**Product**
A wire-guided, remotely operated underwater vehicle for mine disposal, supplied with an inert drill load.

**Who needs it and why**
- Navy mine-clearance schools and small squadrons. They train crews to find an object on the seabed, look at it, lay a load beside it and get the vehicle back.
- Crews work from small ships, by day and night, and maintain the vehicle themselves.
- 25 vehicles a year.

**What it must do**
- Work at 100 m depth, up to 500 m from the ship.
- Make 4 knots with the drill load on, and turn on the spot.
- Run for 0.35 hours on a charge.
- Keep a steady height of a few metres over an uneven seabed without constant work by the pilot.
- Show the pilot the seabed ahead and a heading.
- Carry and release a drill load of at least 100 kg. The release gear is rated for 130 kg.
- Come up by itself if its power fails.

**Limits**
- At most 3.1 m long, 1.4 m wide and 1.5 m high, load included.
- At most 800 kg ready to dive.

**What it must fit**
- One crane hook, 60 mm thick where it passes through the vehicle's lifting point. Lifting and release gear must hold three times their load.
- The squadrons' 32 V DC chargers and spares. Rated power is 3.85 kW.

**Environment and safety**
- Sea water, salt air and knocks on deck; IP68.
- The load must not fall by accident on deck or under the crane, yet crews must be able to try its release there.
- Loose lines must not reach turning parts.

**Service**
- Recharging and renewing the guidance wire must be possible on deck, without opening any dry space.

**Cost**
A premium product. Getting the vehicle back matters more than its price, but the volume won't pay for expensive tooling.

## Design

**Pressure, lift and energy**

At 100 m the sea presses with 1,025 × 9.81 × 100 = 1.0 MPa. I rate the vehicle at 700 kg, so the lifting gear must hold 700 × 9.81 × 3 = 20.6 kN. The release gear must hold 130 × 9.81 × 3 = 3.8 kN. One run takes 3.85 × 0.35 = 1.35 kWh. At 25 vehicles a year I plan on cut, rolled and spun sheet, machined bar and a few small castings.

**A dragging rope holds the height**

A vertical thruster would need a third drive, an altitude sensor and a control loop. Instead, 3 m of rope hangs under the vehicle with two 9.5 kg lead sinkers on its end. The vehicle is trimmed slightly heavy with the rope and slightly light without it, so it settles where the seabed carries part of the lead.

Two side propellers give speed and steering. Rudders would do nothing at standstill; one propeller ahead and one astern turn the vehicle on the spot.

**One thick hull**

The dry hull displaces about 515 litres. At 450 mm diameter, even a plain tube of that volume would be 3.2 m long, over the limit before any tail is added. I choose 550 mm.

The shell is 7.94 mm aluminium 5052, rolled and welded, with spun nose and tail. Its hoop stress is 1.0 × 275 / 7.94 = 35 MPa. Without frames it would buckle near 2.42 × 70,000 × (7.94/542)^2.5 / (0.92 × 2.15) = 2.2 MPa. The six frames therefore serve mainly to carry the battery rails. Behind a dished bulkhead the tail cone floods.

Two joints give access at both ends. Each is a spigot with two 7 mm O-rings, squeezed from 7 to 5.7 mm, and six radial M10 screws. Depth presses the joint shut. The rings are machined before welding, and 0.3 mm of radial play allows for weld pull.

The camera and compass look through 15 mm acrylic windows with a clear radius of 28 mm: 1.24 × 1.0 × (28/15)² = 4.3 MPa. A searchlight in the keel's nose lights the camera's view.

**Thrusters within 1.4 m**

A 400 mm propeller on a reducer would push better at rest, but with its duct beside the hull, at the height where mine sits, the vehicle becomes 1.41 m wide. I use 250 mm propellers driven directly at 1,500 rpm.

- **Torque:** I estimate 8.5 N m at 5 knots, against a motor rating of 10. With the vehicle held still, the propeller would ask 11.5, so it must slow to 1,500 × √(10/11.5) = 1,400 rpm. That would still overstep the rated power, so each drive is limited to 52 A from the battery. At about 83% efficiency this means 1,500 × ∛(52 × 32 × 0.83 / (11.5 × 157)) = 1,370 rpm, and costs some 4% of the thrust at standstill.
- **Shaft:** the 16 mm ends see 25 MPa at the motor's 20 N m peak, before the keyway's notch effect.
- **Bearings:** an angular-contact pair takes at most about 590 N of thrust at rest, plus 1.0 × π × 10² = 314 N of sea pressure on the shaft. A second bearing floats.
- **Seals:** a face seal meets the sea, with an oil chamber and a lip seal behind it.

The pods' dry housings are machined aluminium, with printed nylon caps in front. A duct and 20 mm netting keep bights of line off the blades.

Each pod hangs on a hollow A356 sand casting, which also carries its motor cable. Four M10 screws hold the casting to pads on the hull. A pod of about 57 kg at three times its weight, 160 mm out, gives 268 N m. On lands 40 mm high that is about 3.4 kN per screw.

**Two latches that fail differently**

The load hangs on a bronze hook, straight under its pivot, in a throat that is an arc about that pivot. The load therefore doesn't turn the hook. At 3.8 kN the 10 mm pivot pin sees 24 MPa in double shear. The load's own 10 mm pin governs: between its ears it bends under 3.8 × (9.5 + 2 × 9.5 + 4 × 3.2) / 8 = 20 N m, or 200 MPa, and yields at about 205. Opening under 130 kg in air takes 1,275 N × 0.3 × 37 mm = 14 N m, plus about 2 at the pivot. The rubber pads that steady the load also press it down, which adds to this. The actuator gives 1,200 N × 23.5 mm = 28 N m at its shortest lever. That leaves the pads 12 N m, or some 950 N on the hook; their rubber must be chosen for it. Its screw locks itself, so lost power never drops the load.

The rope needs the opposite. Its hook has a seat sloping 24 degrees, and current holds it shut. A 2,000 N snag along the latch's axis asks 2,000 × cos 25° / cos 49° × 14.6 mm = 40 N m, because the fixed horns in front of the rope's pin lean 25 degrees and press it down on the seat. The actuator gives 1,200 N × 43 mm = 52. Without current, a spring and the rope's own pull open it. This latch is tilted 25 degrees, so that the rope can trail clear of the load.

A ball lock pin through each latch keeps it shut on deck. The load's release works only below about 5 m, or while someone holds a spring-return switch on the hull.

**Lifting by one eye**

The eye is 28 mm stainless bar. Its crown is 64 mm wide inside, so that a 60 mm hook bears on it; in a crown of 45 mm the hook would wedge between the legs and bend them as well. Each leg carries 10.3 / cos 27° = 11.6 kN, or 19 MPa. With all the load on its middle, the crown bends under at most 11.6 × 46 × (1 − sin 27°) = 291 N m. That is 135 MPa, or about 176 on the inside of the curve, where the steel yields at about 205. A 19 mm bar bent as wide would see some 390 even before the curve's effect. A yoke passes the load to a welded deck beam through six M10 screws, at about 59 MPa in shear. A stainless band round the hull is a second hold. Its turned-out ends are only 2.28 mm thick, so I count nothing on it for the rating.

**Battery, wire and cables**

Four 8 V, 145 Ah lead-acid blocks give 32 V and 4.6 kWh nominal. That is far more than one run needs. The surplus covers fast discharge, cold and age, and its weight replaces ballast. The tray slides out forwards on acetal runners. A 250 A fuse sits on the battery post, and a catalyst and a relief valve deal with hydrogen.

Motor current leaves through 150 A penetrators. Loops inside the pods let their lids come off before unplugging. Drives and boards stand on one panel at the hull's rear joint.

The 1,000 m wire coil lies in a cassette under a formed ABS fairing and pays out through a guide tube above the tail. Two nuts free the fairing; a keeper pin and two thumb nuts free the tube and cassette. A capped socket on the hull takes the charger. Taking off its cap uncovers a small vent for the battery's gas, and a watertight membrane in the vent keeps spray out of the hull. I allow 1.5 A at the end of a charge. Even if no gas recombines, the 16 cells then give 16 × 1.5 × 0.69 = 17 litres an hour; the membrane must pass 24 at 0.02 bar, below the relief valve's 0.03.

**Assembly and service**

Frames and rails are welded into a cage, which slides into the shell. Rings, beams and pads follow, then testing and paint. The pods are built on the bench and bolted on. Battery and panel go in before the hull is closed and vacuum-tested. Cassette, fairing, latches, load and rope come next, and the keel's covers last. Then the vehicle is trimmed in a tank. Its lead bars sit on the battery tray, so the nose joint must be opened to change them.

**Check against the brief**

- **Size:** met, about 2,730 × 1,185 × 1,300 mm with the load, against 3,100 × 1,400 × 1,500.
- **Mass:** met, under 800 kg. Trimmed 10 kg heavy, with 515 litres of hull and some 135 of load, pods and other solid parts, it comes to 650 × 1.025 + 10 = 680 kg; to be weighed.
- **100 m, IP68:** shell and windows have margin on paper (35 MPa of about 65 at the welds, 4.3 of about 10 in acrylic); welds, bulkhead and seals to be pressure-tested.
- **500 m:** met. The straight line at full depth is 510 m, and the wire is 1,000 m.
- **4 knots:** to be tested. With 0.52 m² of frontal area and an assumed coefficient of 0.3, drag is 340 N; I estimate at least that thrust from the two propellers, before the loss in the finer netting (item 1). The rope and its sinkers add roughly 100 N, which the thrust sum must still cover.
- **Turning on the spot:** to be tested.
- **0.35 hours:** met. Even at the 119 A that the drives' limit allows, it takes 42 Ah; half the nominal capacity is 72.
- **32 V, 3.85 kW:** met by the drives' limit. Two drives at about 50 A and a 15 A control fuse make 3.7 kW at speed. At the motors' full 10 N m it would be about 130 A, or 4.2 kW, which is over the rating; at 52 A a drive it is (2 × 52 + 15) × 32 = 3.8 kW. The current is still to be measured, and the chargers' plug, voltage and current checked against the socket and its 40 A fuse.
- **Steady height:** to be tested. I expect the vehicle to hang about 4 degrees nose down on its rope when it isn't under way.
- **Pilot's view and heading:** view met, by searchlight and a camera that sees 15 to 75 degrees below level. The compass must be swung at full current, as the battery's leads pass 0.3 m from it; if it strays, they must be rerouted.
- **Drill load:** weight met, about 116 kg; release against the pads' pressure to be tested.
- **Crane and release gear:** crane hook met: it bears on the eye's crown, which is 64 mm wide inside. Three times the load to be proof-tested, once the load's pin is changed (item 2).
- **Safe on deck, release can be tried:** met, by pins and the held switch.
- **Lines kept off the propellers:** missed in part. Duct and net stop a bight, but a loose end thinner than the mesh, such as that of an 8 mm rope, can still get through (item 1).
- **Coming up without power:** to be tested. I expect only about 8 kg of lift with the load still on, so a leak of more than some 8 litres would sink it. Whether that is enough is a question for the buyer; more lift means moving lead from the tray to the sinkers.
- **Charging and wire on deck:** met. Neither needs a joint opened, and a watertight membrane closes the vent under the charging socket's cap.
- **Salt and knocks:** to be tested, on the paint, the zinc anode, the ducts and the printed caps.
- **Cost:** not costed.

Other trade-offs: single battery cells aren't watched, and full thrust at standstill is limited by the drives' current limit.

**To be done next**

The model below doesn't have these changes yet, and they hold up the release.

1. Use netting with a mesh under 8 mm, of cord thinner than the present 1.8 mm so that it doesn't choke the propellers, and measure the lost thrust in the 4-knot test. Thinner ends, such as the guidance wire's, still pass: can the buyer accept that?
2. Make the load's pin of a stronger stainless steel, such as cold-drawn 316.

design.py (build123d, millimetres) builds the pieces and their assembly, and ends with product, the parts list, where each made piece names the folder of its shop programs. Its other words: bodies: what moves as one, the first standing still; joins: how the copies of a body hold; joints: a tree, each at 0 in the pose drawn; stops: copies that meet at the end of a range; loops: pins that close a linkage; cables: drawn only; order: each copy with the way it comes from, and how far; show: about six seconds of the product at work; stands: false if it is held, hung or bolted down; carries: the load of its use; yearly: how many are made in a year; spec: the ratings, loads, sizes and flows of such a product; drives: what moves each axis; tools: tool points with their payload; balances: it walks, flies, swims or balances; tolerances: datums, sizes and fits that matter, by piece. Part 1 of 6:

FILE: design.py
"""X runs forward from the lifting eye, y to port, z up from the hull's axis. Round pieces are drawn about their own z;
where they lie along the vehicle, their z is the station x."""

import math
from collections import namedtuple
from functools import cache

from build123d import *


Arc = namedtuple("Arc", "via to")
LOW, HIGH = (Align.CENTER, Align.CENTER, Align.MIN), (Align.CENTER, Align.CENTER, Align.MAX)
OVER = Rot(180, 0, 0)
FWD = Plane.YZ.location  # z forward, x to port, y up
AFT = Plane((0, 0, 0), (0, -1, 0), (-1, 0, 0)).location  # z aft, x to starboard, y up
SIDE = Plane.XZ.location  # x forward, y up, z to starboard


def sin(angle):
    return math.sin(math.radians(angle))


def cos(angle):
    return math.cos(math.radians(angle))


def tan(angle):
    return math.tan(math.radians(angle))


def polar(r, angle):
    return r * cos(angle), r * sin(angle)


def leg(r, other):
    """The second coordinate of a point on a circle."""
    return math.sqrt(r * r - other * other)


def facing(origin, way):
    return Plane(origin, z_dir=way).location


def radial(angle, z, r):
    """A place on a round piece's side: z points outward, x along the piece's axis."""
    return Plane((*polar(r, angle), z), (0, 0, 1), (*polar(1, angle), 0)).location


def around(count, z, r, start=0):
    return [radial(start + 360 * k / count, z, r) for k in range(count)]


def bolt_circle(count, r, z, start=0, turn=Location()):
    return [Pos(*polar(r, start + 360 * k / count), z) * turn for k in range(count)]


# ---------------------------------------------------------------- sizes
PITCH = {3: 0.5, 4: 0.7, 5: 0.8, 6: 1, 8: 1.25, 10: 1.5, 12: 1.75}  # ISO 261 coarse
CLEAR = {3: 3.4, 4: 4.5, 5: 5.5, 6: 6.6, 8: 9, 10: 11, 12: 13.5}  # ISO 273 medium
FOIL, SHEET, PLATE, FIN_T, HEAVY, STAY_T, SLAB = 1.52, 3.04, 4.76, 6.35, 9.53, 12.7, 19.05  # stock thicknesses
WELD_GAP = 0.2
RING_GAP, FRAME_GAP, RING_ENTRY = 0.5, 1, 2  # room and lead-in for what goes into a rolled or spun shell
FRAME_FOOT, FOOT_GAP, FRAME_FEET = 80, 0.1, (-130, -50)  # a frame's two feet centre it

# Pressure hull: three dry sections; at both joints a spigot behind one enters a socket in front of the next
HULL_R = 275
SKIN = 7.94
HULL_IN = HULL_R - SKIN
NOSE_TIP, NOSE_JOINT, TAIL_JOINT, TAIL_END = 1165, 710, -625, -1555
NOSE_CENTRE = NOSE_TIP - HULL_R
RING_FLANGE = 22
RING_LAND, RING_BORE_R = 20, 232
SOCKET_R, SOCKET_L, SPIGOT_R, SPIGOT_L = 255, 90, 254.7, 85  # finished before welding: the play and the thick O-rings take up the seams' pull of about 0.1
SOCKET_SEAM, SOCKET_LAND, SOCKET_BACK_R = 120, 12, 260  # the shell is welded on 45 behind the last O-ring, and the seam dressed flush
RING_STEP, SPIGOT_STEP, SOCKET_STEP = 1.5, 46, 47  # the O-rings pass the screws' holes unsqueezed
HULL_CORD, HULL_GROOVE_W, HULL_GROOVE_R, HULL_GROOVES = 7, 9.5, 249.3, (52, 66)  # ISO 3601 grooves
RING_LEAD = 1.5  # lead-in for the O-rings
SHELL_FROM, SHELL_TO = TAIL_JOINT + RING_FLANGE, NOSE_JOINT - SOCKET_SEAM
CUP_D, CUP_AT, CUP_COUNT = 40, 38, 6
CUP_FLOOR_R, CUP_H, CUP_BASE, CUP_BORE = 260, 14, 4, 30
INSERT_D, INSERT_L, INSERT_SUNK, INSERT_THREAD = 14, 14, 0.5, 17  # key-locked inserts for M10
SCORE_X, SCORE_ANGLES, SCORE_W, SCORE_DEPTH = 206, (121, 175), 1.587, 0.6  # a fine seam on the starboard side
FRAME_STATIONS = [185 * k for k in range(-2, 4)]
FRAME_R, FRAME_FLOOR, FRAME_ROOF = 235, -177, 188
BILGE_SLOT, CABLE_SLOT = (170, 36, -215), (170, 26, 213)  # width, height, middle
LIMBER_R, LEAK_AT = 10, (30, -256)  # bilge water runs through the frames to the leak probe; a like notch clears the shell's seam
CABLE_TRAY_W, CABLE_TRAY_H, CABLE_TRAY_L = 156, 14, 985
BOSS_D, BOSS_FLANGE_D, BOSS_TOP, BOSS_BOTTOM, STEM_PLAY = 40, 50, 280, 257, 0.5
SIGNAL_STEM, POWER_STEM, PENETRATOR_STEM, OUTLET_L = 20, 24, 36, 30  # M20 and M24 x 1.5
FITTING = {SIGNAL_STEM: (17, 24, 9, 13), POWER_STEM: (20, 36, 12, 22)}  # a penetrator's radius and height, and those of its outlet
OUTLET_H, POWER_OUTLET_H = (size[3] for size in FITTING.values())
CHARGE_PORT, CHARGE_FLANGE, CHARGE_NECK, CHARGE_CAP = (52, 420), 8, 14, (17, 20)
SWITCH_X, SWITCH_PLATE_D, SWITCH_BACK, SWITCH_SEAT, SWITCH_SEAT_D, SWITCH_END = 428, 90, 252, 272, 24, 236
SWITCH_THROW, SWITCH_BAT, SWITCH_PIN_HOLES = 30, 24, [(-8, -15), (15, 0)]
DECK_SWITCH_ANGLE, DECK_SWITCH_SEAT = 204, 274.5  # while it is held up, the console can open the payload's hook out of the water
VENT_AT, VALVE_D, VALVE_H, PLUG_SEAT_D = (106, 300), 14, 20, 16  # under the fairing

# Ports in the nose: compass above; camera below, on the centre line
PORT_HOLE_R, PORT_RING_R, PORT_SEAT_R, PORT_NECK_R, PORT_SCREW_R = 52.5, 52, 62, 52, 42
PORT_FACE = leg(HULL_IN, PORT_HOLE_R)
PORT_BACK, PORT_NECK, PORT_SCREW_SEAT, PORT_CLEAR_R = 226, 252, 266, 28
WINDOW_R, WINDOW_T, WINDOW_FROM, WINDOW_PLAY = 33, 15, 254, 0.2
GASKET_T, GASKET_FITTED = 1, 0.85
PORT_CORD, PORT_GROOVE, PORT_GROOVE_W, PORT_GROOVE_R = 2.62, 256, 3.6, 35.05
COMPASS_LEAN = 20
CAMERA_DIP, CAMERA_LENS = 45, 26  # close behind its window it sees 30 degrees to each side
INSTRUMENT_FLANGE, COMPASS_L, CAMERA_L = 4, 60, 84

# The searchlight stands in the water, in the keel's nose; its beam meets the camera's axis on the seabed, a rope's length below
LAMP_DIP, LAMP_R, LAMP_BACK_R, LAMP_L, LAMP_STUD, LAMP_GLAND, LAMP_HOLE_D = 40, 33, 20, 70, 18, (42, 44), 80
LAMP_KNEE, LAMP_FOOT, LAMP_LEG, LAMP_SCREWS = 636, 40, 32, [(660, -18), (660, 18)]

# Tail
CONE_ANGLE, CONE_POINT, TAIL_BLEND_R = 15.75, (207, -1140), 1100
CONE_END, CONE_KNUCKLE, TAIL_PLATE_RIM = -1535, 24, -1526
TAIL_BOLT_Y, TAIL_WASHER = 37, (30, 13, 2.5)
TAIL_BOSS_R, TAIL_BOSS_T = 65, 20
DOME_SKIRT, DOME_CORNER, DOME_CROWN, DOME_FLAT = -1095, -1150, -1215, 95  # the cone floods behind it
FLOOD_X, FLOOD_D, FLOOD_ANGLES = -1190, (12, 25), (68, 248)  # air above, water below
FIN_ROOT, FIN_TIP, FIN_EDGE, FIN_R, FIN_ANGLES = -1138, -1265, -1510, 360, (45, 135, 225, 315)
TOP_FIN_TIP, TOP_FIN_R, TOP_FIN_HOLE, TOP_FIN_HOLE_D = -1283, 372, (-1450, 308), 38
BOTTOM_FIN_HOLE, BOTTOM_FIN_HOLE_D = (-1288, 343), 16

# Guide tube of the wire, fairlead and pinger clips
GUIDE_AT, GUIDE_SLOPE, GUIDE_D, GUIDE_WALL, GUIDE_L, GUIDE_FLARE = (-1435, 0, 397), 4, 18, 3, 1100, 2
FAIRLEAD_L, FAIRLEAD_W, FAIRLEAD_LOW, FAIRLEAD_SLOT, FAIRLEAD_SOCKET = 90, 40, -52, -23, 65
FAIRLEAD_SCREWS = [(-1457, 360), (-1497, 360)]
BELL_R, BELL_L, BELL_SPIGOT_D, BELL_BORE_R = 30, 35, 24, 5
BELL_SLOT = (107, 4, 5)  # station, width and depth
GUIDE_END = FAIRLEAD_SOCKET + 12  # glued into the bell mouth; both slide in the fairlead
KEEPER_AT, KEEPER_D, KEEPER_GRIP, KEEPER_RING = (-11.5, -28, 83), 5, 30, 28  # a detent pin across the bell mouth's spigot
CLIP_R, CLIP_W, CLIP_T = 29, 12, 0.8
CLIP_SEATS = [(-1240, 345, 0), (-1201, 290, -49)]  # x, z and lean of the bracket's two tabs
CLIP_TAB_W, CLIP_TAB_L, CLIP_ROOT, CLIP_SIDE, CLIP_BRACKET_SCREW, LANYARD_HOLE = 24, 15, 7, -8.5, (-1237, 298), (-1190, 247)
CLIP_BRACKET_BACK = [(-1275, 321), (-1219, 257)]

# Deck beam, band and lifting eye
DECK_FROM, DECK_TO, DECK_W, DECK_TOP, DECK_THREAD = -205, 440, 80, 311, 21
BAND_W, BAND_T, BAND_START, BAND_END, BAND_BEND = 125, 2.28, 79, -69, 3
BAND_LUG_ANGLE, BAND_LUG_W, BAND_LUG_H, BAND_LUG_BOLT = -74, SLAB, 32, 22
YOKE_BOLTS, YOKE_BOLT_Z, YOKE_FOOT, YOKE_TOP = (-42, 0, 42), 295, 280, 500
YOKE_R = DECK_W / 2 + BAND_T
EYE_BAR_D, FOOT_R, FOOT_FROM, FOOT_TO = 40, 38, 66, 108
YOKE_CENTRE = YOKE_TOP - PLATE - YOKE_R
YOKE_WEB_T, YOKE_WEB_LOW, YOKE_WEB_TOP = HEAVY, 430, 490
EYE_BAR_Z = YOKE_TOP - PLATE - EYE_BAR_D / 2
EYE_D, EYE_TOP, EYE_BEND, EYE_SPREAD, EYE_LEG = 28, 625, 46, 27, 107  # the crown is 64 wide inside, so that a hook of 60 bears on it

# Fairing, with the bobbin, the float and the flasher under it
FAIRING_TOP, FAIRING_GAP, FAIRING_BASE = 502, 3, 225
FAIRING_WALL = 4
FAIRING_FRONT, FAIRING_RAKE, FAIRING_BROW = 537, 16, 120
FAIRING_HUB = (-245, 118)  # the stern sweeps down about this point
FAIRING_ROWS = [(0, 32, 80, 9), (10, 31.5, 80, 9), (21, 29, 80, 9.5), (32, 24, 79, 10.5), (43, 18, 77, 12), (54, 11, 74, 14), (65, 6, 70, 16), (76, 3, 66, 18)]  # sweep, half flat, corner, lean
EYE_WINDOW, TUBE_SLOT_W, TUBE_SLOT_END = (228, 110, 8), 24, -480
POST_X, POST_D, POST_THREAD, POST_STUD, POST_NECK_D, POST_HOLE_D = (-188, 176), 20, 18, 13, 12, 14  # the nut seats on the neck, not on the fairing
NUT_D, NUT_H, NUT_BASE_D, NUT_BASE_H, NUT_FLATS, NUT_FLATS_FROM = 14, 20, 30, 4, 12, 8
NUT_THREAD = 15
TAB_L, TAB_W = 95, 32
FLOAT_FROM, FLOAT_TO, FLOAT_W, FLOAT_T, FLOAT_LAYERS = 118, 372, 190, 25, 6
FLASHER_X, FLASHER_R, FLASHER_SHOULDER, FLASHER_NECK_R, FLASHER_NECK, FLASHER_TOP, FLASHER_HOLE_D = 405, 22, 488, 13, 499, 534, 52
FLASHER_STUD, FLASHER_GLAND = 16, (24, 30)  # the gland's height and reach
GUARD_R, GUARD_H, HOOP_R, HOOP_D, HOOP_LEG = 24, 9, 20, 2, 32
BOBBIN_Z, BUCKET_R, BUCKET_WALL, BUCKET_L, BUCKET_SCREW_R = 354, 75, 8, 195, 71  # a cassette, which is filled in the workshop and changed on deck
COIL_BORE_R, COIL_L, COVER_T, WIRE_PLUG_L = 30, 175, 16, 14
COVER_VENT_D, COVER_VENTS = 6, [(0, -54), (0, 54)]
BRACKET_BOLTS, WIRE_PLUG = [(-20, -58), (20, -58)], (-20, 0)
CASSETTE_STUDS, PLUG_SLOT_W = [(-48, 5), (48, 5)], 18  # they drop into the bracket's slots

# Pods
POD_Y, POD_Z, POD_R = 445, -105, 97.5
POD_NOSE, POD_SEAM, POD_JOINT, POD_SPLIT, POD_END = 477, 374, -98, -185, -335
POD_TAPER, POD_TAPER_R = -130, 558
POD_CENTRE = POD_NOSE - POD_R
POD_IN, POD_BORE_R, POD_SPIGOT_R, POD_FRONT_BORE, POD_REAR_BORE = 84, 85, 84.95, 26, 44  # bored after welding
POD_STEP, POD_STEP_END = 0.8, -78  # the O-ring passes the screws' holes unsqueezed
POD_CORD, POD_GROOVE_W, POD_GROOVE = 3.53, 4.8, 2.8  # ISO 3601 grooves
POD_CLOCK, CAP_ANGLES = (60, 300), (0, 90, 180)  # starboard, port: a pocket of the cap stands 30 degrees over the level, outboard, and none behind the support
LID_FROM, LID_GROOVE, LID_WEB, LID_FACE, LID_TOP = 354, 360, 366, 382, 404
LID_R, LID_RECESS_R, LID_SCREW_R, LID_RING, LID_GAP, LID_GAPS = 95, 72, 90.5, (68, 80), 64, (45, 135, 225, 270, 315)
SLEEVE_D = {6: 11, 8: 12}  # keep the screws' load off plastic shells
CAP_WALL, CAP_SKIRT, CAP_HOLE_D, CAP_NOTCH_W, CAP_SCREW_Z, CAP_SEAT_R, CAP_POCKET = 4, 388, 22, 26, 394, 86, (18, 42)
STRAP_X, STRAP_W, STRAP_SEAT, STRAP_END, STRAP_SCREW, STRAP_WRAP = -84, 32, 43, 324, 336, 147
MOUNT_FACE, MOUNT_GROOVE, MOUNT_BORE_R, MOUNT_WEB, MOUNT_HOLE_R = -56, -68, 65, -152, 40
TAIL_FACE, TAIL_GROOVE, TAIL_SPIGOT_R, TAIL_SCREW_R, MOTOR_SCREW_R = -167, -177, 75, 52, 74
THRUST_BEARING, FREE_BEARING = (20, 47, 14), (20, 42, 12)  # 7204 and 6004
THRUST_FACE = TAIL_FACE + 0.5  # the outer rings stand proud, so that the retainer bears on them alone
THRUST_SHOULDER, FREE_AT, FREE_BORE_END = THRUST_FACE - 2 * THRUST_BEARING[2], -252, -268
CIRCLIP_R, CIRCLIP_W, CIRCLIP_T, CIRCLIP_AT = 9.5, 1.3, 1.2, FREE_AT - FREE_BEARING[2] - 1.4  # DIN 471
LIP_SEAL, LIP_AT, OIL_FROM, OIL_R, OIL_PLUG_Z = (20, 35, 7), -276, -283.5, 25, -303  # the chamber between the two seals is four fifths full of oil
SEAL_SEAT, SEAL_HEAD, SEAL_BORE_R, SEAL_ROOM_R = (35, 7.5), (36, 30), 14.5, 20  # EN 12756 for 20 mm
SEAL_CORD, SEAL_GROOVE, SEAL_GROOVE_W, SEAL_GROOVE_R = 2.62, -331.5, 3.6, 22.95
SEAL_CAP_FRONT, SEAL_CAP_END, SEAL_CAP_R, SEAL_SCREW_R, SEAL_SCREW_SEAT = -323, -362, 47, 36, -343
RETAINER_R, RETAINER_BORE_R, RETAINER_T, RETAINER_SCREW_R = 37, 19.5, 8, 30
SHAFT_R, SHAFT_END_R, SHAFT_COLLAR_R, SHAFT_FRONT, SHAFT_NUT, SHAFT_SHOULDER, SHAFT_STUD, SHAFT_END = 10, 8, 13, -120, -154, -366, -440, -461
SEAL_FACE = SHAFT_SHOULDER + SEAL_HEAD[1]  # the head is backed by the thrust washer
KEY_W, KEY_SUNK, KEY_ROOM, COUPLING_KEY, PROPELLER_KEY = 5, 3, 2.3, (-135, 25), (-405, 56)  # DIN 6885 A; middle and length
COUPLING_R, COUPLING_HUB, COUPLING_GAP, SPIDER_W, SPIDER_R, JAW_ANGLE = 28, 30, 18, 14, (13.5, 17), 25  # jaw coupling of size 24
MOTOR_R, MOTOR_FLANGE_R, MOTOR_FLANGE, MOTOR_L, MOTOR_SHAFT_R, MOTOR_SHAFT_L, MOTOR_LEAD = 66, 82, 10, 335, 9.5, 46, 50
MOTOR_KEY = (6, 2.8)  # width, and room in the hub, DIN 6885
HUB_FROM, HUB_KNEE, HUB_TO, HUB_R, HUB_END_R, HUB_CAP_END, HUB_CAP_SEAT, HUB_CAP_BORE_R = -370, -436, -442, 36, 34.5, -461, -445, 14  # the cap ends 17 ahead of the net, which bellies up to 12 when going astern
PROPELLER_R, PROPELLER_PITCH, PROPELLER_AT, BLADES = 125, 145, -416, 4  # at 1500 rpm it takes about 8.5 N m at 5 knots, and 11.5 at rest
BLADE_ROWS, BLADE_EDGE, BLADE_FILLET = [(20, 46, 10), (50, 62, 8.5), (80, 82, 6.5), (105, 98, 5), (128, 106, 3.5)], 1.8, 2  # radius, chord and thickness of foil sections with a flat face
DUCT_FRONT, DUCT_REAR, DUCT_R, DUCT_REAR_R, THROAT_R, DUCT_EXIT_R, DUCT_BELLY, DUCT_NOSE_R = -375, -478, 145, 137, 128, 132, -412, 138
STAY_ROOT, STAY_KNEE, STAY_TIP, STAY_ANGLES = (-288, -334), -309, (-380, -394), (90, 210, 330)  # the blades pass them by 10, which leaves room for the weld
NET_T, NET_CORD, NET_COLUMNS, NET_MESH, NET_TIE = 1.5, 1.8, 28, 20, -311  # flat cords without knots

# Pod supports: x forward, y up from the pod's axis, z outboard from the centre plane
WING_ROOT, WING_TIP = (215, 322, 56, 40), (368, 442, 60, 44)  # z, leading edge, its radius, trailing radius
WING_EDGE, WING_HULL_GAP, WING_POD_GAP = -180, 3.5, 1.5
WING_SEAM, WING_SEAM_W, WING_SEAM_FLOOR, WING_SCREW_X, WING_SCREW_SEAT, WING_SCREW_Z = -155, 2.381, 36.5, -143, 41.5, (294, 333)  # the trailing edge is cast on, with its seam and screws
WING_WALL, WING_FILLET = 10, 2.5
PAD_X, PAD_L, PAD_H, PAD_FACE, PAD_BOLT, PAD_DOWEL, DOWEL_PLAY = (-104, 268), 76, 44, 285, 24, (8, 12), 0.3
WING_LIP = 359  # the skin ends bluntly under the pod
WEB_FROM, WEB_TO, WEB_SEAT, WEB_GAP, WEB_GAP_W = 288, 300, 298, (-56, 222), 58
POD_LUG_L, POD_LUG_H, POD_LUG_END, POD_LUG_SCREW = 70, 24, 314, 330
POD_LUGS = [(270, -41, -47), (-15, -30, -38)]  # x, the land that the lug lies on, and the seat of its screws

# Keel and latches
KEEL_HALF, KEEL_TOP, KEEL_BOTTOM, KEEL_SEAM, KEEL_END = 165, -232, -468, 445, -540
KEEL_KNEE, KEEL_KNEE_R, KEEL_TUCK, KEEL_END_TOP = -440, 150, 22, -250
KEEL_NOSE_STRAIGHT, KEEL_NOSE_TOP, KEEL_NOSE_BOTTOM = 495, 280, 118
KEEL_NOSE_WALL = 5
KEEL_SLOT = 14  # aft of the plates' front screws
RIB_X, RIB_HOLES, RIB_LOW, RIB_IN = (-395, 420, 470), (-272, -312, -358), -375, 112
BRACE_X, PAD_ANGLE, BUFFER_H, BUFFER_SQUEEZE = (-170, 240), 35, 20, 2
BEAM_FROM, BEAM_TO, BEAM_W, BEAM_LOW = -270, 680, 60, -289
PIVOT_Z, ANCHOR_BACK, HOOK_OPEN = -304, 215, 30
ROPE_ANCHOR_X, ROPE_TILT = 380, 25  # the rope's latch dips from its anchor to the keel's lower edge, so that the rope trails up to 45 degrees clear of the payload
HANGER_TOP, HANGER_WAIST, HANGER_NOSE, HANGER_THREAD = (505, 575), (595, -352, 20), 20, 15  # it reaches forward under the searchlight
BLOCK_FROM, BLOCK_TO, BLOCK_LOW, BLOCK_SLOT, BLOCK_FORK, BLOCK_STOP = -20, 52, -17, 10.5, 14, -2
HORN_W, HORN_LOW, HORN_GAP = 35, -45, 21  # the horns keep the load from sliding off the hook, and strip it off as the hook opens
HORN_THROAT, HORN_FLARE = -36, 30  # they open out below, and lead the payload's ears in
DECK_PIN_AT, DECK_PIN_D, DECK_HOLE_D, DECK_PIN_L, DECK_TUBE = (26, -9.5), 8, 8.2, 210, (12, 9)  # it passes the hook only when that is shut, and stays in until the vehicle is over the side
ROPE_PIN_L, ROPE_GUIDE, ROPE_GUIDE_D, ROPE_GUIDE_BORE = 185, (40, 140), 18, 10  # a like pin, from port, keeps the rope's hook shut without current
ROPE_DROP, ROPE_SEAT, ROPE_LIP = 36, 24, 14  # the seat slopes, so that the rope's pull opens the hook up to a friction of 0.33
ROPE_HORN_W, ROPE_HORN_LOW, ROPE_HORN_RAKE = 34, -50, 20  # these horns bear on the pin, between the swivel's cheeks
BLOCK_TOP = BEAM_LOW - PIVOT_Z
BLOCK_SCREWS = [(x, y) for x in (-13, 44) for y in (-23, 23)]
PIVOT_D, HOOK_DROP, HOOK_EYE, HOOK_PIN_D, SWIVEL_PIN_D, PIN_PLAY = 10, 32, (-28, -38), 6, 12, 0.1
SWIVEL_R, SWIVEL_GAP, SWIVEL_W, SWIVEL_DEPTH, SWIVEL_CROWN, SWIVEL_BARREL_R = 13, 36, 50, 30, 8, 9
SWIVEL_EYE, SWIVEL_EYE_R, SWIVEL_BAR = -56, 10, 8
CLEVIS = {PIVOT_D: (18, 4, 3.2, 4.5, 2), HOOK_PIN_D: (10, 2, 1.6, 3.2, 1.6), SWIVEL_PIN_D: (20, 4, 3.2, 5.5, 2.5)}  # ISO 2341 B: head, its height, cross hole, its distance from the end; washer
SPLIT_PIN = {PIVOT_D: (2.8, 20), HOOK_PIN_D: (1.35, 12), SWIVEL_PIN_D: (2.8, 22)}  # ISO 1234: across both legs, length
PIVOT_PIN, LOAD_PIN, HOOK_PIN, SWIVEL_PIN = (PIVOT_D, 70), (PIVOT_D, 45), (HOOK_PIN_D, 26), (SWIVEL_PIN_D, 60)
ACTUATOR_R, ACTUATOR_FROM, ACTUATOR_TO, ACTUATOR_GLAND, ROD_R, ROD_FORK = 17, 36, 147, (75, 25), 6, 20
ANODE_X, ANODE_HOLES, ANODE_T = 150, (-35, 35), 15
ROPE_D, HANK, HANK_LAYERS, HANK_AT = 8, (96, 64), 4, (-80, -9)  # 3 m of line, as it is lashed behind its pin until the launch
SINKER_R, SINKER_L, SINKER_AT = 46, 130, (-40, -84, 102)  # two on the line's end: 170 N in water, and 140 N downward at 5 knots

# Inert payload
PAYLOAD_Z, PAYLOAD_R, PAYLOAD_NOSE, PAYLOAD_FRONT, PAYLOAD_REAR, PAYLOAD_TAIL = -506, 150, 400, 265, -190, -450
PAYLOAD_TAIL_R, PAYLOAD_FILLER_R, PAYLOAD_SCREW_R, PAYLOAD_PLATE_R, PAYLOAD_BAND_W = 98, 40, 78, 86, 50
EAR_R, EAR_GAP = 10, 16
EARS_W = EAR_GAP + 2 * HEAVY
BITUMEN = 0.25  # a coat that keeps the concrete off the aluminium
PAYLOAD_BAND_R = PAYLOAD_R + 0.05 + SHEET
AXIS_HEIGHT = PAYLOAD_BAND_R - PAYLOAD_Z

# Battery and electrics
RAIL_Y, RAIL_W, RAIL_H, RAIL_TO = 115, 40, SLAB, 700  # they reach the hull's mouth, over its sealing bore
RAIL_SUNK, RAIL_NOTCH = 4, 3  # rails and frames are notched into each other
RAIL_TOP = FRAME_FLOOR - RAIL_SUNK + RAIL_H
RUNNER_T, RUNNER_LIP, RUNNER_PLAY, RUNNER_LEAD, RUNNER_SHORT = 4, (14, 8), 0.5, (25, 8), 45  # their lips guide the tray between the rails
TRAY_LOW, TRAY_IN, TRAY_H, TRAY_SCREW_Z = RAIL_TOP + RUNNER_T, 320, 60, -118
TRAY_LIP, TRAY_EYE_D, TRAY_EYE_AT = 36, 20, 22  # room for its own screws; holes for hooks
BATTERY, BATTERY_COUNT, BATTERY_X, BATTERY_POST = (216, 316, 250), 4, 25, (70, 100, 12)  # set so that the vehicle runs level on its rope
BATTERY_FROM, BATTERY_TO = (BATTERY_X + side * BATTERY_COUNT * BATTERY[0] / 2 for side in (-1, 1))
BATTERY_LOW = TRAY_LOW + PLATE
BATTERY_TOP = BATTERY_LOW + BATTERY[2]
LINER_H, LINER_T = 36, 3  # squeezed to 2 by the blocks
STOP_W, STOP_H, STOP_GAP, HOLD_W, HOLD_SCREWS, SETTING = 40, 15.88, 6, 40, (-10, 10), 6  # stop and straps are set to the blocks in their slots
TRIM, TRIM_COUNT, TRIM_Y, TRIM_STUD = (64, 300, 10), 6, 60, 110  # wired and painted it floats by 8 kg without its rope, and sinks by 10 kg with it; the studs take up to eight bars
PLUG, PLUG_FROM, PLUG_Y, PLUG_POLE = (181, 70, 33), 372, -15, 17.5  # a mated pair of 350 A
PLUG_HOLES = [(430, PLUG_Y + side * PLUG_POLE) for side in (-1, 1)]
PLUG_BRACKET, BRACKET_LOW, CATALYST, CATALYST_AT = (205, 190), FRAME_ROOF - HEAVY, (30, 40), (490, 58)
FUSE = (50, 22, 24)
TRAY_FROM, TRAY_TO, TRIM_X = BATTERY_FROM - STOP_W, BATTERY_TO + TRIM[0] + TRAY_LIP, BATTERY_TO + TRIM[0] / 2
TRAY_BOLTS = [(x, y) for x in (BATTERY_FROM - STOP_W / 2, TRAY_TO - TRAY_LIP / 2) for y in (-RAIL_Y, RAIL_Y)]
RUNNER_L = TRAY_TO - TRAY_FROM - RUNNER_SHORT
PANEL_R, PANEL_SCREW_R, PANEL_THREAD = 250, 242, 13
GROMMET_D, GROMMETS = 40, [(-59, 200), (-10, 205), (45, 203), (-187, -77), (187, -77), (-163, 69), (-160, 128), (206, 0), (-71, -196)]
DRIVE, CONTACTOR, FUSE_BLOCK, BUSBAR, CONVERTER = (110, 150, 50), (76, 70, 70), (90, 70, 40), (48, 90, 22), (110, 50, 36)
DRIVE_AT, CONTACTOR_AT, FUSE_BLOCK_AT, BUSBAR_AT, CONVERTER_AT = [(85, -72), (-85, -72)], (45, 48), (-72, 48), (155, 50), (15, -185)
UNIT_FLANGE = 3
TERMINALS = {DRIVE: {"A": (0, 8), "B": (0, -14), "sense": (0, -45), "+": (-20, 37), "-": (20, 37), "control": (-32, 14)},
             CONTACTOR: {"port in": (-16, 24), "starboard in": (16, 6), "port": (-16, -12), "starboard": (16, -12), "coil": (16, 24)},
             FUSE_BLOCK: {"in": (22, 6), "port": (22, 24), "starboard": (22, -22), "control": (-20, -22), "charge": (-20, 24)},
             BUSBAR: {"starboard": (0, -36), "port": (0, -18), "tap": (0, 0), "in": (0, 18), "charge": (0, 36)}, CONVERTER: {"out": (-25, 0), "in": (25, 0)}}
RACK, RACK_AT, RACK_MOUNT, MOUNT_H = (260, 96), (0, 142), (120, 36), 15
BOARD, BOARD_T, BOARD_HOLE, BOARD_AT, STANDOFF_H = (104, 84), 1.6, (47, 37), [(-55, 0), (55, 0)], 8
COMMAND_PLUGS = {"wire": (-30, 35), "camera": (-10, 35), "compass": (10, 35), "depth": (30, 35), "supply": (-32, -35), "leak": (-14, -35), "port drive": (6, -35), "starboard drive": (28, -35), "link": (-45, 0), "deck switch": (45, 14)}
DRIVER_PLUGS = {"lamp": (-30, 35), "flasher": (-10, 35), "rope": (10, 35), "payload": (30, 35), "supply": (-34, -35), "return": (-20, -35), "switch": (-2, -35), "converter": (14, -35), "contactor": (30, -35), "link": (45, 0)}


def cone_r(x):
    return CONE_POINT[0] + (x - CONE_POINT[1]) * tan(CONE_ANGLE)


def pod_r(x):
    return POD_R - POD_TAPER_R + leg(POD_TAPER_R, min(x - POD_TAPER, 0))


def pod_skin(start, end):
    return Arc((pod_r((start + end) / 2), (start + end) / 2), (pod_r(end), end))


def on_hull(y, r=HULL_R):
    """The point under the hull at that distance from the centre plane."""
    return y, -leg(r, y)


def flanged(size, at=(0, 0)):
    """The two screws in the feet of a unit on the power panel."""
    return [(at[0] + side * (size[0] / 2 - 6), at[1] + side * (size[1] / 2 - 6)) for side in (-1, 1)]


def corners(half, at=(0, 0)):
    return [(at[0] + i * half[0], at[1] + j * half[1]) for i in (-1, 1) for j in (-1, 1)]


# ---------------------------------------------------------------- patterns, each in its piece's own coordinates
POD_ANGLE = math.degrees(math.asin(POD_Z / HULL_R))
HULL_PORTS = [(180 - POD_ANGLE, 100), (POD_ANGLE, 100), CHARGE_PORT,  # pods and charging socket, on large stems
              (74, -100), (74, 300), (286, -115), (286, 300), (254, 300), (286, -290)]  # wire, flasher, latches, searchlight, depth gauge
BOSS_PLACES = [radial(angle, x, 0) for angle, x in HULL_PORTS]
SWITCH_PLACE, DECK_SWITCH_PLACE, VENT_PLACE = radial(180, SWITCH_X, 0), radial(DECK_SWITCH_ANGLE, SWITCH_X, DECK_SWITCH_SEAT), radial(*VENT_AT, HULL_R)
SOCKET_CUPS = around(CUP_COUNT, CUP_AT, CUP_FLOOR_R)
SPIGOT_THREADS = around(CUP_COUNT, CUP_AT, SPIGOT_R + RING_STEP)
PANEL_THREADS = bolt_circle(6, PANEL_SCREW_R, SPIGOT_L, 30)
PORTS = [facing((0, 0, 0), way) for way in [(0, cos(COMPASS_LEAN), -sin(COMPASS_LEAN)), (0, -sin(CAMERA_DIP), -cos(CAMERA_DIP))]]
PORT_SCREWS = bolt_circle(4, PORT_SCREW_R, PORT_SCREW_SEAT)
PORT_THREADS, PORT_BACK_THREADS = bolt_circle(4, PORT_SCREW_R, PORT_FACE), bolt_circle(4, PORT_SCREW_R, PORT_BACK, 45, OVER)
TAIL_BOLTS = [Pos(0, y, TAIL_END) * OVER for y in (-TAIL_BOLT_Y, TAIL_BOLT_Y)]
FLOOD_HOLES = [radial(angle, FLOOD_X, cone_r(FLOOD_X)) * Rot(0, -CONE_ANGLE, 0) for angle in FLOOD_ANGLES]
GUIDE = Pos(GUIDE_AT) * Rot(0, GUIDE_SLOPE, 0) * AFT
FAIRLEAD_HOLES = [GUIDE.inverse() * SIDE * Pos(x, z, FAIRLEAD_W / 2) for x, z in FAIRLEAD_SCREWS]
KEEPER = Plane(KEEPER_AT, (-1, 0, 0), (0, -1, 0)).location
CLIP_TABS = [Pos(x, z) * Rot(0, 0, lean) for x, z, lean in CLIP_SEATS]
CLIP_SCREWS = [tab * facing((0, 0, CLIP_SIDE), (0, 1, 0)) for tab in CLIP_TABS]
YOKE_THREADS = [facing((x, side * DECK_W / 2, YOKE_BOLT_Z), (0, side, 0)) for side in (-1, 1) for x in YOKE_BOLTS]
POST_THREADS, FLASHER_THREAD = [Pos(x, 0, DECK_TOP) for x in POST_X], Pos(FLASHER_X, 0, DECK_TOP)
BOBBIN = Pos(DECK_FROM, 0, BOBBIN_Z) * AFT
BRACKET_THREADS = [BOBBIN * Pos(x, y) for x, y in BRACKET_BOLTS]
BUCKET_THREADS = bolt_circle(4, BUCKET_SCREW_R, 0, 45, OVER) + bolt_circle(4, BUCKET_SCREW_R, BUCKET_L, 45)
CASSETTE = BOBBIN * Pos(0, 0, HEAVY)
BASE_SCREWS, BASE_STUDS = bolt_circle(4, BUCKET_SCREW_R, 0.2, 45, OVER), [Pos(x, y, HEAVY - 0.2) for x, y in CASSETTE_STUDS]
COVER_PLACE = CASSETTE * Pos(0, 0, HEAVY + BUCKET_L)
COVER_SOCKET = COVER_PLACE.inverse() * GUIDE * Pos(0, 0, (GUIDE_AT[0] - COVER_PLACE.position.X + COVER_T) / cos(GUIDE_SLOPE))
BAND_LUG = Rot(0, 0, BAND_LUG_ANGLE) * Pos(HULL_R, 0, 0)
BAND_LUG_THREADS = [facing((BAND_LUG_BOLT, BAND_LUG_W / 2, x), (0, 1, 0)) for x in (YOKE_BOLTS[0], YOKE_BOLTS[-1])]
EYE_END = (EYE_BEND * cos(EYE_SPREAD) + EYE_LEG * sin(EYE_SPREAD), EYE_TOP - EYE_BEND + EYE_BEND * sin(EYE_SPREAD) - EYE_LEG * cos(EYE_SPREAD))
FOOT_SOCKET = facing((0, EYE_END[1] - EYE_BAR_Z, EYE_END[0]), (0, cos(EYE_SPREAD), -sin(EYE_SPREAD)))
LID_THREADS = bolt_circle(4, LID_SCREW_R, POD_SEAM, 45)
CAP_THREADS = [radial(angle, CAP_SCREW_Z, LID_RING[1]) for angle in CAP_ANGLES]
TUBE_SCREWS, MOUNT_THREADS = around(6, STRAP_X, POD_R - 0.5), around(6, STRAP_X, POD_SPIGOT_R + POD_STEP)
MOTOR_THREADS = bolt_circle(6, MOTOR_SCREW_R, MOUNT_FACE, 30)
TAIL_THREADS, RETAINER_THREADS = bolt_circle(6, TAIL_SCREW_R, TAIL_FACE), bolt_circle(4, RETAINER_SCREW_R, TAIL_FACE, 45)
SEAL_CAP_THREADS = bolt_circle(4, SEAL_SCREW_R, POD_END, 45, OVER)
COUPLING_THREAD = radial(90, 10 - COUPLING_HUB, COUPLING_R)
OIL_PLUG = radial(270, OIL_PLUG_Z, pod_r(OIL_PLUG_Z) - 5)
PAD_THREADS, PAD_DOWEL_HOLE = [Pos(x, 0, PAD_FACE) for x in (-PAD_BOLT, PAD_BOLT)], Pos(0, 0, PAD_FACE)
WING_BOLTS = [Pos(x + off, 0, WEB_SEAT) for x in PAD_X for off in (-PAD_BOLT, PAD_BOLT)]
WING_DOWELS = [Pos(x, 0, PAD_FACE) * OVER for x in PAD_X]
POD_IN_WING = Pos(0, 0, POD_Y) * Rot(-90, 0, 0) * FWD  # the starboard pod, seen from its support
STRAP_THREADS = [facing((STRAP_X, side * STRAP_SEAT, STRAP_SCREW), (0, side, 0)) for side in (-1, 1)]
WING_SCREWS = [facing((WING_SCREW_X, WING_SCREW_SEAT, z), (0, 1, 0)) for z in WING_SCREW_Z]
POD_LUG_THREADS = [facing((x, 0, POD_LUG_SCREW), (0, -1, 0)) for x in (-20, 20)]
WING_LUG_SCREWS = [Pos(x, seat, 0) * place for x, _, seat in POD_LUGS for place in POD_LUG_THREADS]
KEEL_IN = KEEL_HALF - PLATE
RIB_THREADS = [facing((KEEL_IN, z, 0), (1, 0, 0)) for z in RIB_HOLES]
KEEL_PLATE_HOLES = [(RIB_X[0], RIB_HOLES[1]), (RIB_X[0], RIB_HOLES[2]), (RIB_X[1], RIB_HOLES[0]), (RIB_X[1], RIB_HOLES[2])]
KEEL_NOSE_HOLES = [(RIB_X[2], RIB_HOLES[0]), (RIB_X[2], RIB_HOLES[2])]
BRACE_SEAT = facing((0, PAYLOAD_Z, 0), (-sin(PAD_ANGLE), -cos(PAD_ANGLE), 0)) * Pos(0, 0, BUFFER_SQUEEZE - BUFFER_H - PAYLOAD_R)
LATCH_PLACES = [Pos(-ANCHOR_BACK, 0, PIVOT_Z), Pos(ROPE_ANCHOR_X, 0, PIVOT_Z) * Rot(0, ROPE_TILT, 0)]  # payload, rope: x runs from the anchor to the hook's pivot
BLOCK_PLACES = [place for latch in LATCH_PLACES for place in (latch * Pos(ANCHOR_BACK, 0), Pos(latch.position) * Rot(0, 0, 180))]
BLOCK_THREADS = [place * Pos(x, y, BLOCK_TOP) * OVER for place in BLOCK_PLACES for x, y in BLOCK_SCREWS]
HANGER_THREADS = BLOCK_THREADS[8:12]
ANODE_THREADS, LAMP_THREADS = [Pos(ANODE_X + x, 0, BEAM_LOW) * OVER for x in ANODE_HOLES], [Pos(x, y, BEAM_LOW) * OVER for x, y in LAMP_SCREWS]
BEAM_THREADS = BLOCK_THREADS[:8] + BLOCK_THREADS[12:] + ANODE_THREADS + LAMP_THREADS
LAMP_SEAT = Pos(LAMP_KNEE, 0, BEAM_LOW) * Rot(0, 90 + LAMP_DIP, 0) * Pos(LAMP_LEG, 0, PLATE)  # z along the beam of light
DECK_HOLE = SIDE * Pos(DECK_PIN_AT)
DECK_PIN, ROPE_PIN = BLOCK_PLACES[0] * DECK_HOLE, BLOCK_PLACES[2] * DECK_HOLE * OVER
ACTUATOR_L = math.hypot(ANCHOR_BACK + HOOK_EYE[0], HOOK_EYE[1])
ACTUATOR_DIP = math.degrees(math.asin(-HOOK_EYE[1] / ACTUATOR_L))
OPEN_EYE = Vector(*HOOK_EYE).rotate(Axis.Z, -HOOK_OPEN)
STROKE = ACTUATOR_L - math.hypot(ANCHOR_BACK + OPEN_EYE.X, OPEN_EYE.Y)
PAYLOAD_THREADS = bolt_circle(10, PAYLOAD_SCREW_R, PAYLOAD_TAIL, 0, OVER)
PAYLOAD_PIN_Y = PIVOT_Z - HOOK_DROP - PAYLOAD_Z
BATTERY_STATIONS = [BATTERY_FROM + (k + 0.5) * BATTERY[0] for k in range(BATTERY_COUNT)]
TRAY_THREADS = [facing((x + off, side * (TRAY_IN / 2 + PLATE), TRAY_SCREW_Z), (0, side, 0)) for side in (-1, 1) for x in BATTERY_STATIONS for off in HOLD_SCREWS]
TRAY_EYES = [(x, TRAY_SCREW_Z) for x in (TRAY_FROM + TRAY_EYE_AT, TRAY_TO - TRAY_EYE_AT)]
TRIM_THREADS = [Pos(TRIM_X, y, TRAY_LOW) * OVER for y in (-TRIM_Y, TRIM_Y)]
RUNNERS = [Pos(TRAY_TO - RUNNER_L / 2, side * RAIL_Y, TRAY_LOW) * Rot(0, 0, 90 - 90 * side) for side in (-1, 1)]  # y outboard
RUNNER_INNER, RUNNER_SEAT = -RAIL_W / 2 - RUNNER_PLAY, 7.5
RUNNER_SCREWS = [Pos(210 * k, RUNNER_INNER - RUNNER_LIP[0] / 2) * OVER for k in range(-2, 3)]
RUNNER_SLEEVES = [(side * (RUNNER_L - TRAY_LIP) / 2, 0) for side in (-1, 1)]
RUNNER_THREADS = [runner * place for runner in RUNNERS for place in RUNNER_SCREWS]
UNIT_SCREWS = [point for size, at in [*[(DRIVE, at) for at in DRIVE_AT], (CONTACTOR, CONTACTOR_AT), (FUSE_BLOCK, FUSE_BLOCK_AT), (BUSBAR, BUSBAR_AT), (CONVERTER, CONVERTER_AT)] for point in flanged(size, at)]
RACK_MOUNTS = corners(RACK_MOUNT, RACK_AT)
STANDOFFS = [point for at in BOARD_AT for point in corners(BOARD_HOLE, at)]


# ---------------------------------------------------------------- sketches and cutters that many pieces share
def path(points, close=False):
    """Edges through points (a, b), corners (a, b, radius) and Arc(via, to)."""
    ends = [Vector(*(p.to if isinstance(p, Arc) else p[:2])) for p in points]
    edges, here = [], None
    for k, point in enumerate(points):
        start = end = ends[k]
        if isinstance(point, Arc):
            start, bend = here, Edge.make_three_point_arc(here, point.via, end)
        elif len(point) == 3:
            back, on = (ends[k - 1] - end).normalized(), (ends[(k + 1) % len(ends)] - end).normalized()
            angle = back.get_angle(on) / 2
            start, end = (ends[k] + way * (point[2] / tan(angle)) for way in (back, on))
            bend = Edge.make_three_point_arc(start, ends[k] + (back + on).normalized() * (point[2] / sin(angle) - point[2]), end)
        else:
            bend = None
        if here is None:
            first = start
        elif (start - here).length > 1e-6:
            edges.append(Edge.make_line(here, start))
        edges += [bend] if bend else []
        here = end
    return edges + ([Edge.make_line(here, first)] if close and (first - here).length > 1e-6 else [])


def filled(edges, plane):
    face = Face(Wire(edges))
    return plane * (face if face.normal_at().Z > 0 else -face)


def outline(points, plane=Plane.XY):
    return filled(path(points, True), plane)


def half(points):
    """The half section (r, z) of a round piece."""
    return outline(points, Plane.XZ)


def beside(line, offset):
    """The line that runs at a distance to the left of another."""
    moved = [[edge @ s + (edge % s).rotate(Axis.Z, 90) * offset for s in (0, 0.5, 1)] for edge in line]
    return [Edge.make_line(p[0], p[2]) if edge.geom_type == GeomType.LINE else Edge.make_three_point_arc(*p) for edge, p in zip(line, moved)]


def strip(line, thickness, plane=Plane.XY):
    """The section of a bent or spun sheet that lies to the left of a line."""
    other = beside(line, thickness)
    return filled([*line, Edge.make_line(line[-1] @ 1, other[-1] @ 1), *other[::-1], Edge.make_line(other[0] @ 0, line[0] @ 0)], plane)


def groove(r, root, z, width):
    """The corners of a groove, in the order of rising z."""
    return [(r, z), (root, z), (root, z + width), (r, z + width)]

@cache
def drilled(d, depth, above=3, flat=False):
    with BuildPart() as hole:
        revolve(half([(0, above), (d / 2, above), (d / 2, -depth), (0, -depth - (0 if flat else d / 2 / tan(59)))]), Axis.Z)
    return hole.part


@cache
def tapped(d, depth=None):
    """A blind tapped hole, two diameters deep as a rule, with its drill two pitches deeper."""
    depth = depth or 2 * d
    with BuildPart() as hole:
        add(drilled(d, depth, 1, True))
        add(drilled(round(d - PITCH[d], 1), depth + 2 * PITCH[d], 1))
    return hole.part


@cache
def sunk(d, depth, above=2, shank=None):
    """The seat of an ISO 10642 screw whose head lies at z = 0."""
    with BuildPart() as hole:
        head, r = 1.12 * d, (shank or CLEAR[d]) / 2
        revolve(half([(0, above), (head + above, above), (r, r - head), (r, -depth), (0, -depth)]), Axis.Z)
    return hole.part


@cache
def hull_room(r=HULL_R):
    """The room that the hull takes, for the saddles of what sits on it."""
    with BuildPart() as room:
        Cylinder(r, 2 * NOSE_TIP, rotation=(0, 90, 0))
    return room.part


def ring(outer, inner, start, end, edge=0.0):
    with BuildPart() as part:
        with BuildSketch(Plane.XY.offset(start)):
            Circle(outer)
            if inner:
                Circle(inner, mode=Mode.SUBTRACT)
        extrude(amount=end - start)
        if edge:
            chamfer(part.edges().filter_by(GeomType.CIRCLE).group_by(SortBy.RADIUS)[-1], edge)
    return part.part


# ---------------------------------------------------------------- pressure hull
def make_hull_shell():
    with BuildPart() as shell:
        add(ring(HULL_R, HULL_IN, SHELL_FROM, SHELL_TO))
        with Locations(*[place * Pos(0, 0, HULL_R) for place in BOSS_PLACES]):
            Hole(BOSS_D / 2, 2 * SKIN)
        with Locations(SWITCH_PLACE * Pos(0, 0, HULL_R)):
            Hole(SWITCH_PLATE_D / 2, 2 * SKIN)
        with Locations(DECK_SWITCH_PLACE):
            Cylinder(SWITCH_SEAT_D / 2, SKIN, align=LOW, mode=Mode.SUBTRACT)
            Hole(8, 2 * SKIN)  # M16 x 1.5
        with Locations(VENT_PLACE):
            Hole(5, 2 * SKIN)  # M10 x 1
        with BuildSketch(Plane.XZ.rotated((0, 0, SCORE_ANGLES[0]))):
            with Locations((HULL_R - SCORE_DEPTH + SCORE_W / 2, SCORE_X)):
                Circle(SCORE_W / 2)
        revolve(axis=Axis.Z, revolution_arc=SCORE_ANGLES[1] - SCORE_ANGLES[0], mode=Mode.SUBTRACT)
    return shell.part


@cache
def make_spigot_ring():
    land, back = HULL_IN - RING_GAP, -RING_FLANGE - RING_LAND
    with BuildPart() as part:
        revolve(half([(RING_BORE_R, back), (land - RING_ENTRY, back), (land, back + RING_ENTRY), (land, -RING_FLANGE), (HULL_R, -RING_FLANGE), (HULL_R, 0),
                      (SPIGOT_R + RING_STEP, 0), (SPIGOT_R + RING_STEP, SPIGOT_STEP), (SPIGOT_R, SPIGOT_STEP), *[p for z in HULL_GROOVES for p in groove(SPIGOT_R, HULL_GROOVE_R, z, HULL_GROOVE_W)],
                      (SPIGOT_R, SPIGOT_L - RING_LEAD), (SPIGOT_R - RING_LEAD, SPIGOT_L), (RING_BORE_R, SPIGOT_L)]), Axis.Z)
        with Locations(*SPIGOT_THREADS):
            add(drilled(INSERT_D, INSERT_THREAD, 1, True), mode=Mode.SUBTRACT)  # M14 x 1.5
            add(drilled(INSERT_D - PITCH[10], INSERT_THREAD + 2 * PITCH[10], 1, True), mode=Mode.SUBTRACT)
        with Locations(*PANEL_THREADS):
            add(tapped(6, PANEL_THREAD), mode=Mode.SUBTRACT)
    return part.part


@cache
def make_socket_ring():
    """A length of the hull in itself: the next section butts on its faced mouth, and its land backs the seam to its own shell."""
    mouth, land, back = SOCKET_R + RING_STEP, HULL_IN - RING_GAP, SOCKET_SEAM + SOCKET_LAND
    with BuildPart() as part:
        revolve(half([(mouth + RING_LEAD, 0), (HULL_R, 0), (HULL_R, SOCKET_SEAM), (land, SOCKET_SEAM), (land, back - RING_ENTRY), (land - RING_ENTRY, back), (SOCKET_BACK_R, back), (SOCKET_BACK_R, SOCKET_L),
                      (SOCKET_R, SOCKET_L), (SOCKET_R, SOCKET_STEP + RING_STEP / tan(30)), (mouth, SOCKET_STEP), (mouth, RING_LEAD / tan(30))]), Axis.Z)
        with Locations(*SOCKET_CUPS):
            Cylinder(CUP_D / 2, 2 * CUP_H, align=LOW, mode=Mode.SUBTRACT)
            Hole(CLEAR[10] / 2, CUP_H)
    return part.part


@cache
def make_joint_cup():
    with BuildPart() as cup:
        r = CUP_D / 2 - 0.2
        revolve(half([(CLEAR[10] / 2, 0), (r - 0.5, 0), (r, 0.5), (r, CUP_H), (CUP_BORE / 2 + 2, CUP_H), (CUP_BORE / 2, CUP_H - 2), (CUP_BORE / 2, CUP_BASE), (CLEAR[10] / 2, CUP_BASE)]), Axis.Z)
    return cup.part


@cache
def make_frame():
    with BuildPart() as frame:
        with BuildSketch():
            Circle(HULL_IN - FRAME_GAP)
            with BuildSketch():
                with Locations(*[Rot(0, 0, angle) * Pos(HULL_IN, 0) for angle in FRAME_FEET]):
                    Rectangle(20, FRAME_FOOT)
                Circle(HULL_IN - FOOT_GAP, mode=Mode.INTERSECT)
            floor, roof = leg(FRAME_R, FRAME_FLOOR), leg(FRAME_R, FRAME_ROOF)
            add(outline([(floor, FRAME_FLOOR), Arc((FRAME_R, 0), (roof, FRAME_ROOF)), (-roof, FRAME_ROOF), Arc((-FRAME_R, 0), (-floor, FRAME_FLOOR))]), mode=Mode.SUBTRACT)
            for width, height, y in (BILGE_SLOT, CABLE_SLOT):
                with Locations((0, y)):
                    RectangleRounded(width, height, 6, mode=Mode.SUBTRACT)
            with Locations((0, -HULL_IN), (0, HULL_IN)):
                Circle(LIMBER_R, mode=Mode.SUBTRACT)
            with Locations((-RAIL_Y, FRAME_FLOOR), (RAIL_Y, FRAME_FLOOR)):
                Rectangle(RAIL_W - 2 * RAIL_NOTCH + 0.6, 2 * RAIL_SUNK, mode=Mode.SUBTRACT)
        extrude(amount=HEAVY / 2, both=True)
        with Locations(LEAK_AT):
            Hole(4)  # M8
    return frame.part


def channel_line(inside, height, thickness):
    """The outside of a U that is bent to a radius of one and a half thicknesses, its floor on y = 0."""
    w, r = inside / 2 + thickness, 2.5 * thickness
    return path([(-w, height), (-w, 0, r), (w, 0, r), (w, height)])


CABLE_TRAY_LINE = channel_line(CABLE_TRAY_W, CABLE_TRAY_H, FOIL)


def make_cable_tray():
    with BuildPart() as tray:
        extrude(strip(CABLE_TRAY_LINE, FOIL), CABLE_TRAY_L / 2, both=True)
    return tray.part


@cache
def hull_boss(stem):
    with BuildPart() as boss:
        r, bore = BOSS_D / 2 - 0.1, (stem + STEM_PLAY) / 2
        revolve(half([(bore, BOSS_BOTTOM), (r - 1, BOSS_BOTTOM), (r, BOSS_BOTTOM + 1), (r, HULL_R), (BOSS_FLANGE_D / 2, HULL_R), (BOSS_FLANGE_D / 2, BOSS_TOP - 1), (BOSS_FLANGE_D / 2 - 1, BOSS_TOP), (bore, BOSS_TOP)]), Axis.Z)
    return boss.part


def make_hull_boss():
    return hull_boss(SIGNAL_STEM)


def make_power_boss():
    return hull_boss(POWER_STEM)


def make_switch_plate():
    with BuildPart() as plate:
        add(ring(SWITCH_PLATE_D / 2 - WELD_GAP, 8, SWITCH_BACK, HULL_R + 1))  # M16 x 1.5
        add(hull_room(), mode=Mode.INTERSECT)
        with Locations((0, 0, SWITCH_SEAT)):
            Cylinder(SWITCH_SEAT_D / 2, 5, align=LOW, mode=Mode.SUBTRACT)
        with Locations(*[(x, y, SWITCH_SEAT) for x, y in SWITCH_PIN_HOLES]):
            add(drilled(3, 2, 4), mode=Mode.SUBTRACT)
    return plate.part


def make_deck_beam():
    with BuildPart() as beam:
        with Locations(((DECK_FROM + DECK_TO) / 2, 0, DECK_TOP)):
            Box(DECK_TO - DECK_FROM, DECK_W, 50, align=HIGH)
        add(hull_room(), mode=Mode.SUBTRACT)
        for d, places in ((10, [*YOKE_THREADS, FLASHER_THREAD]), (12, POST_THREADS)):
            with Locations(*places):
                add(tapped(d, DECK_THREAD), mode=Mode.SUBTRACT)
        with Locations(*BRACKET_THREADS):
            add(tapped(8, 18), mode=Mode.SUBTRACT)
    return beam.part


def make_keel_beam():
    with BuildPart() as beam:
        with Locations(((BEAM_FROM + BEAM_TO) / 2, 0, BEAM_LOW)):
            Box(BEAM_TO - BEAM_FROM, BEAM_W, 25, align=LOW)
        add(hull_room(), mode=Mode.SUBTRACT)
        with Locations(*BEAM_THREADS):
            Hole(3, 25)  # M6
    return beam.part


@cache
def make_pod_pad():
    with BuildPart() as pad:
        with Locations((0, 0, PAD_FACE)):
            Box(PAD_L, PAD_H, 50, align=HIGH)
        with Locations((0, -POD_Z, 0)):
            add(hull_room(), mode=Mode.SUBTRACT)
        with Locations(*PAD_THREADS):
            add(tapped(10), mode=Mode.SUBTRACT)
        with Locations(PAD_DOWEL_HOLE):
            add(drilled(PAD_DOWEL[0] - 0.03, PAD_DOWEL[1] + 2), mode=Mode.SUBTRACT)
    return pad.part


@cache
def make_band_lug():
    with BuildPart() as lug:
        Box(BAND_LUG_H, BAND_LUG_W, BAND_W, align=(Align.MIN, Align.CENTER, Align.CENTER))
        with Locations(*BAND_LUG_THREADS):
            Hole(5, BAND_LUG_W + 1)  # M10
    return lug.part


@cache
def make_keel_rib():
    with BuildPart() as rib:
        top = KEEL_IN - 4
        extrude(outline([on_hull(RIB_IN), Arc(on_hull((RIB_IN + top) / 2), on_hull(top)), (KEEL_IN, KEEL_TOP - 4), (KEEL_IN, RIB_LOW, 3), (KEEL_IN - 28, RIB_LOW, 10)]), SLAB / 2, both=True)
        with Locations(*RIB_THREADS):
            add(tapped(8), mode=Mode.SUBTRACT)
    return rib.part


@cache
def make_sway_brace():
    with BuildPart() as brace:
        seat, along = BRACE_SEAT.position, Vector(cos(PAD_ANGLE), -sin(PAD_ANGLE)) * 20
        extrude(outline([on_hull(70), Arc(on_hull(100), on_hull(135)), (135, -350, 20), (*tuple(seat + along)[:2], 3), (*tuple(seat - along)[:2], 3)]), SLAB / 2, both=True)
        with Locations(BRACE_SEAT):
            add(tapped(8), mode=Mode.SUBTRACT)
    return brace.part


# ---------------------------------------------------------------- nose
NOSE_LINE = path([(0, -HULL_R), (HULL_R, -HULL_R, HULL_R), (HULL_R, NOSE_CENTRE - NOSE_JOINT - RING_FLANGE)])


def make_nose_shell():
    with BuildPart() as shell:
        revolve(strip(NOSE_LINE, SKIN, Plane.XZ), Axis.Z)
        with Locations(*[place * Pos(0, 0, HULL_R) for place in PORTS]):
            Hole(PORT_HOLE_R, 3 * SKIN)
    return shell.part


@cache
def make_port_seat():
    bore, ledge, middle = WINDOW_R + WINDOW_PLAY, WINDOW_FROM - GASKET_FITTED, (PORT_HOLE_R + PORT_SEAT_R) / 2
    with BuildPart() as seat:
        revolve(half([(PORT_CLEAR_R, PORT_BACK), (PORT_NECK_R, PORT_BACK), (PORT_NECK_R, PORT_NECK - 10), (PORT_SEAT_R, PORT_NECK), (PORT_SEAT_R, leg(HULL_IN, PORT_SEAT_R)),
                      Arc((middle, leg(HULL_IN, middle)), (PORT_HOLE_R, PORT_FACE)), (bore + 0.4, PORT_FACE), (bore, PORT_FACE - 1),
                      *groove(bore, PORT_GROOVE_R, PORT_GROOVE, PORT_GROOVE_W)[::-1], (bore, ledge), (PORT_CLEAR_R, ledge)]), Axis.Z)
        with Locations(*PORT_THREADS, *PORT_BACK_THREADS):
            add(tapped(5), mode=Mode.SUBTRACT)
    return seat.part
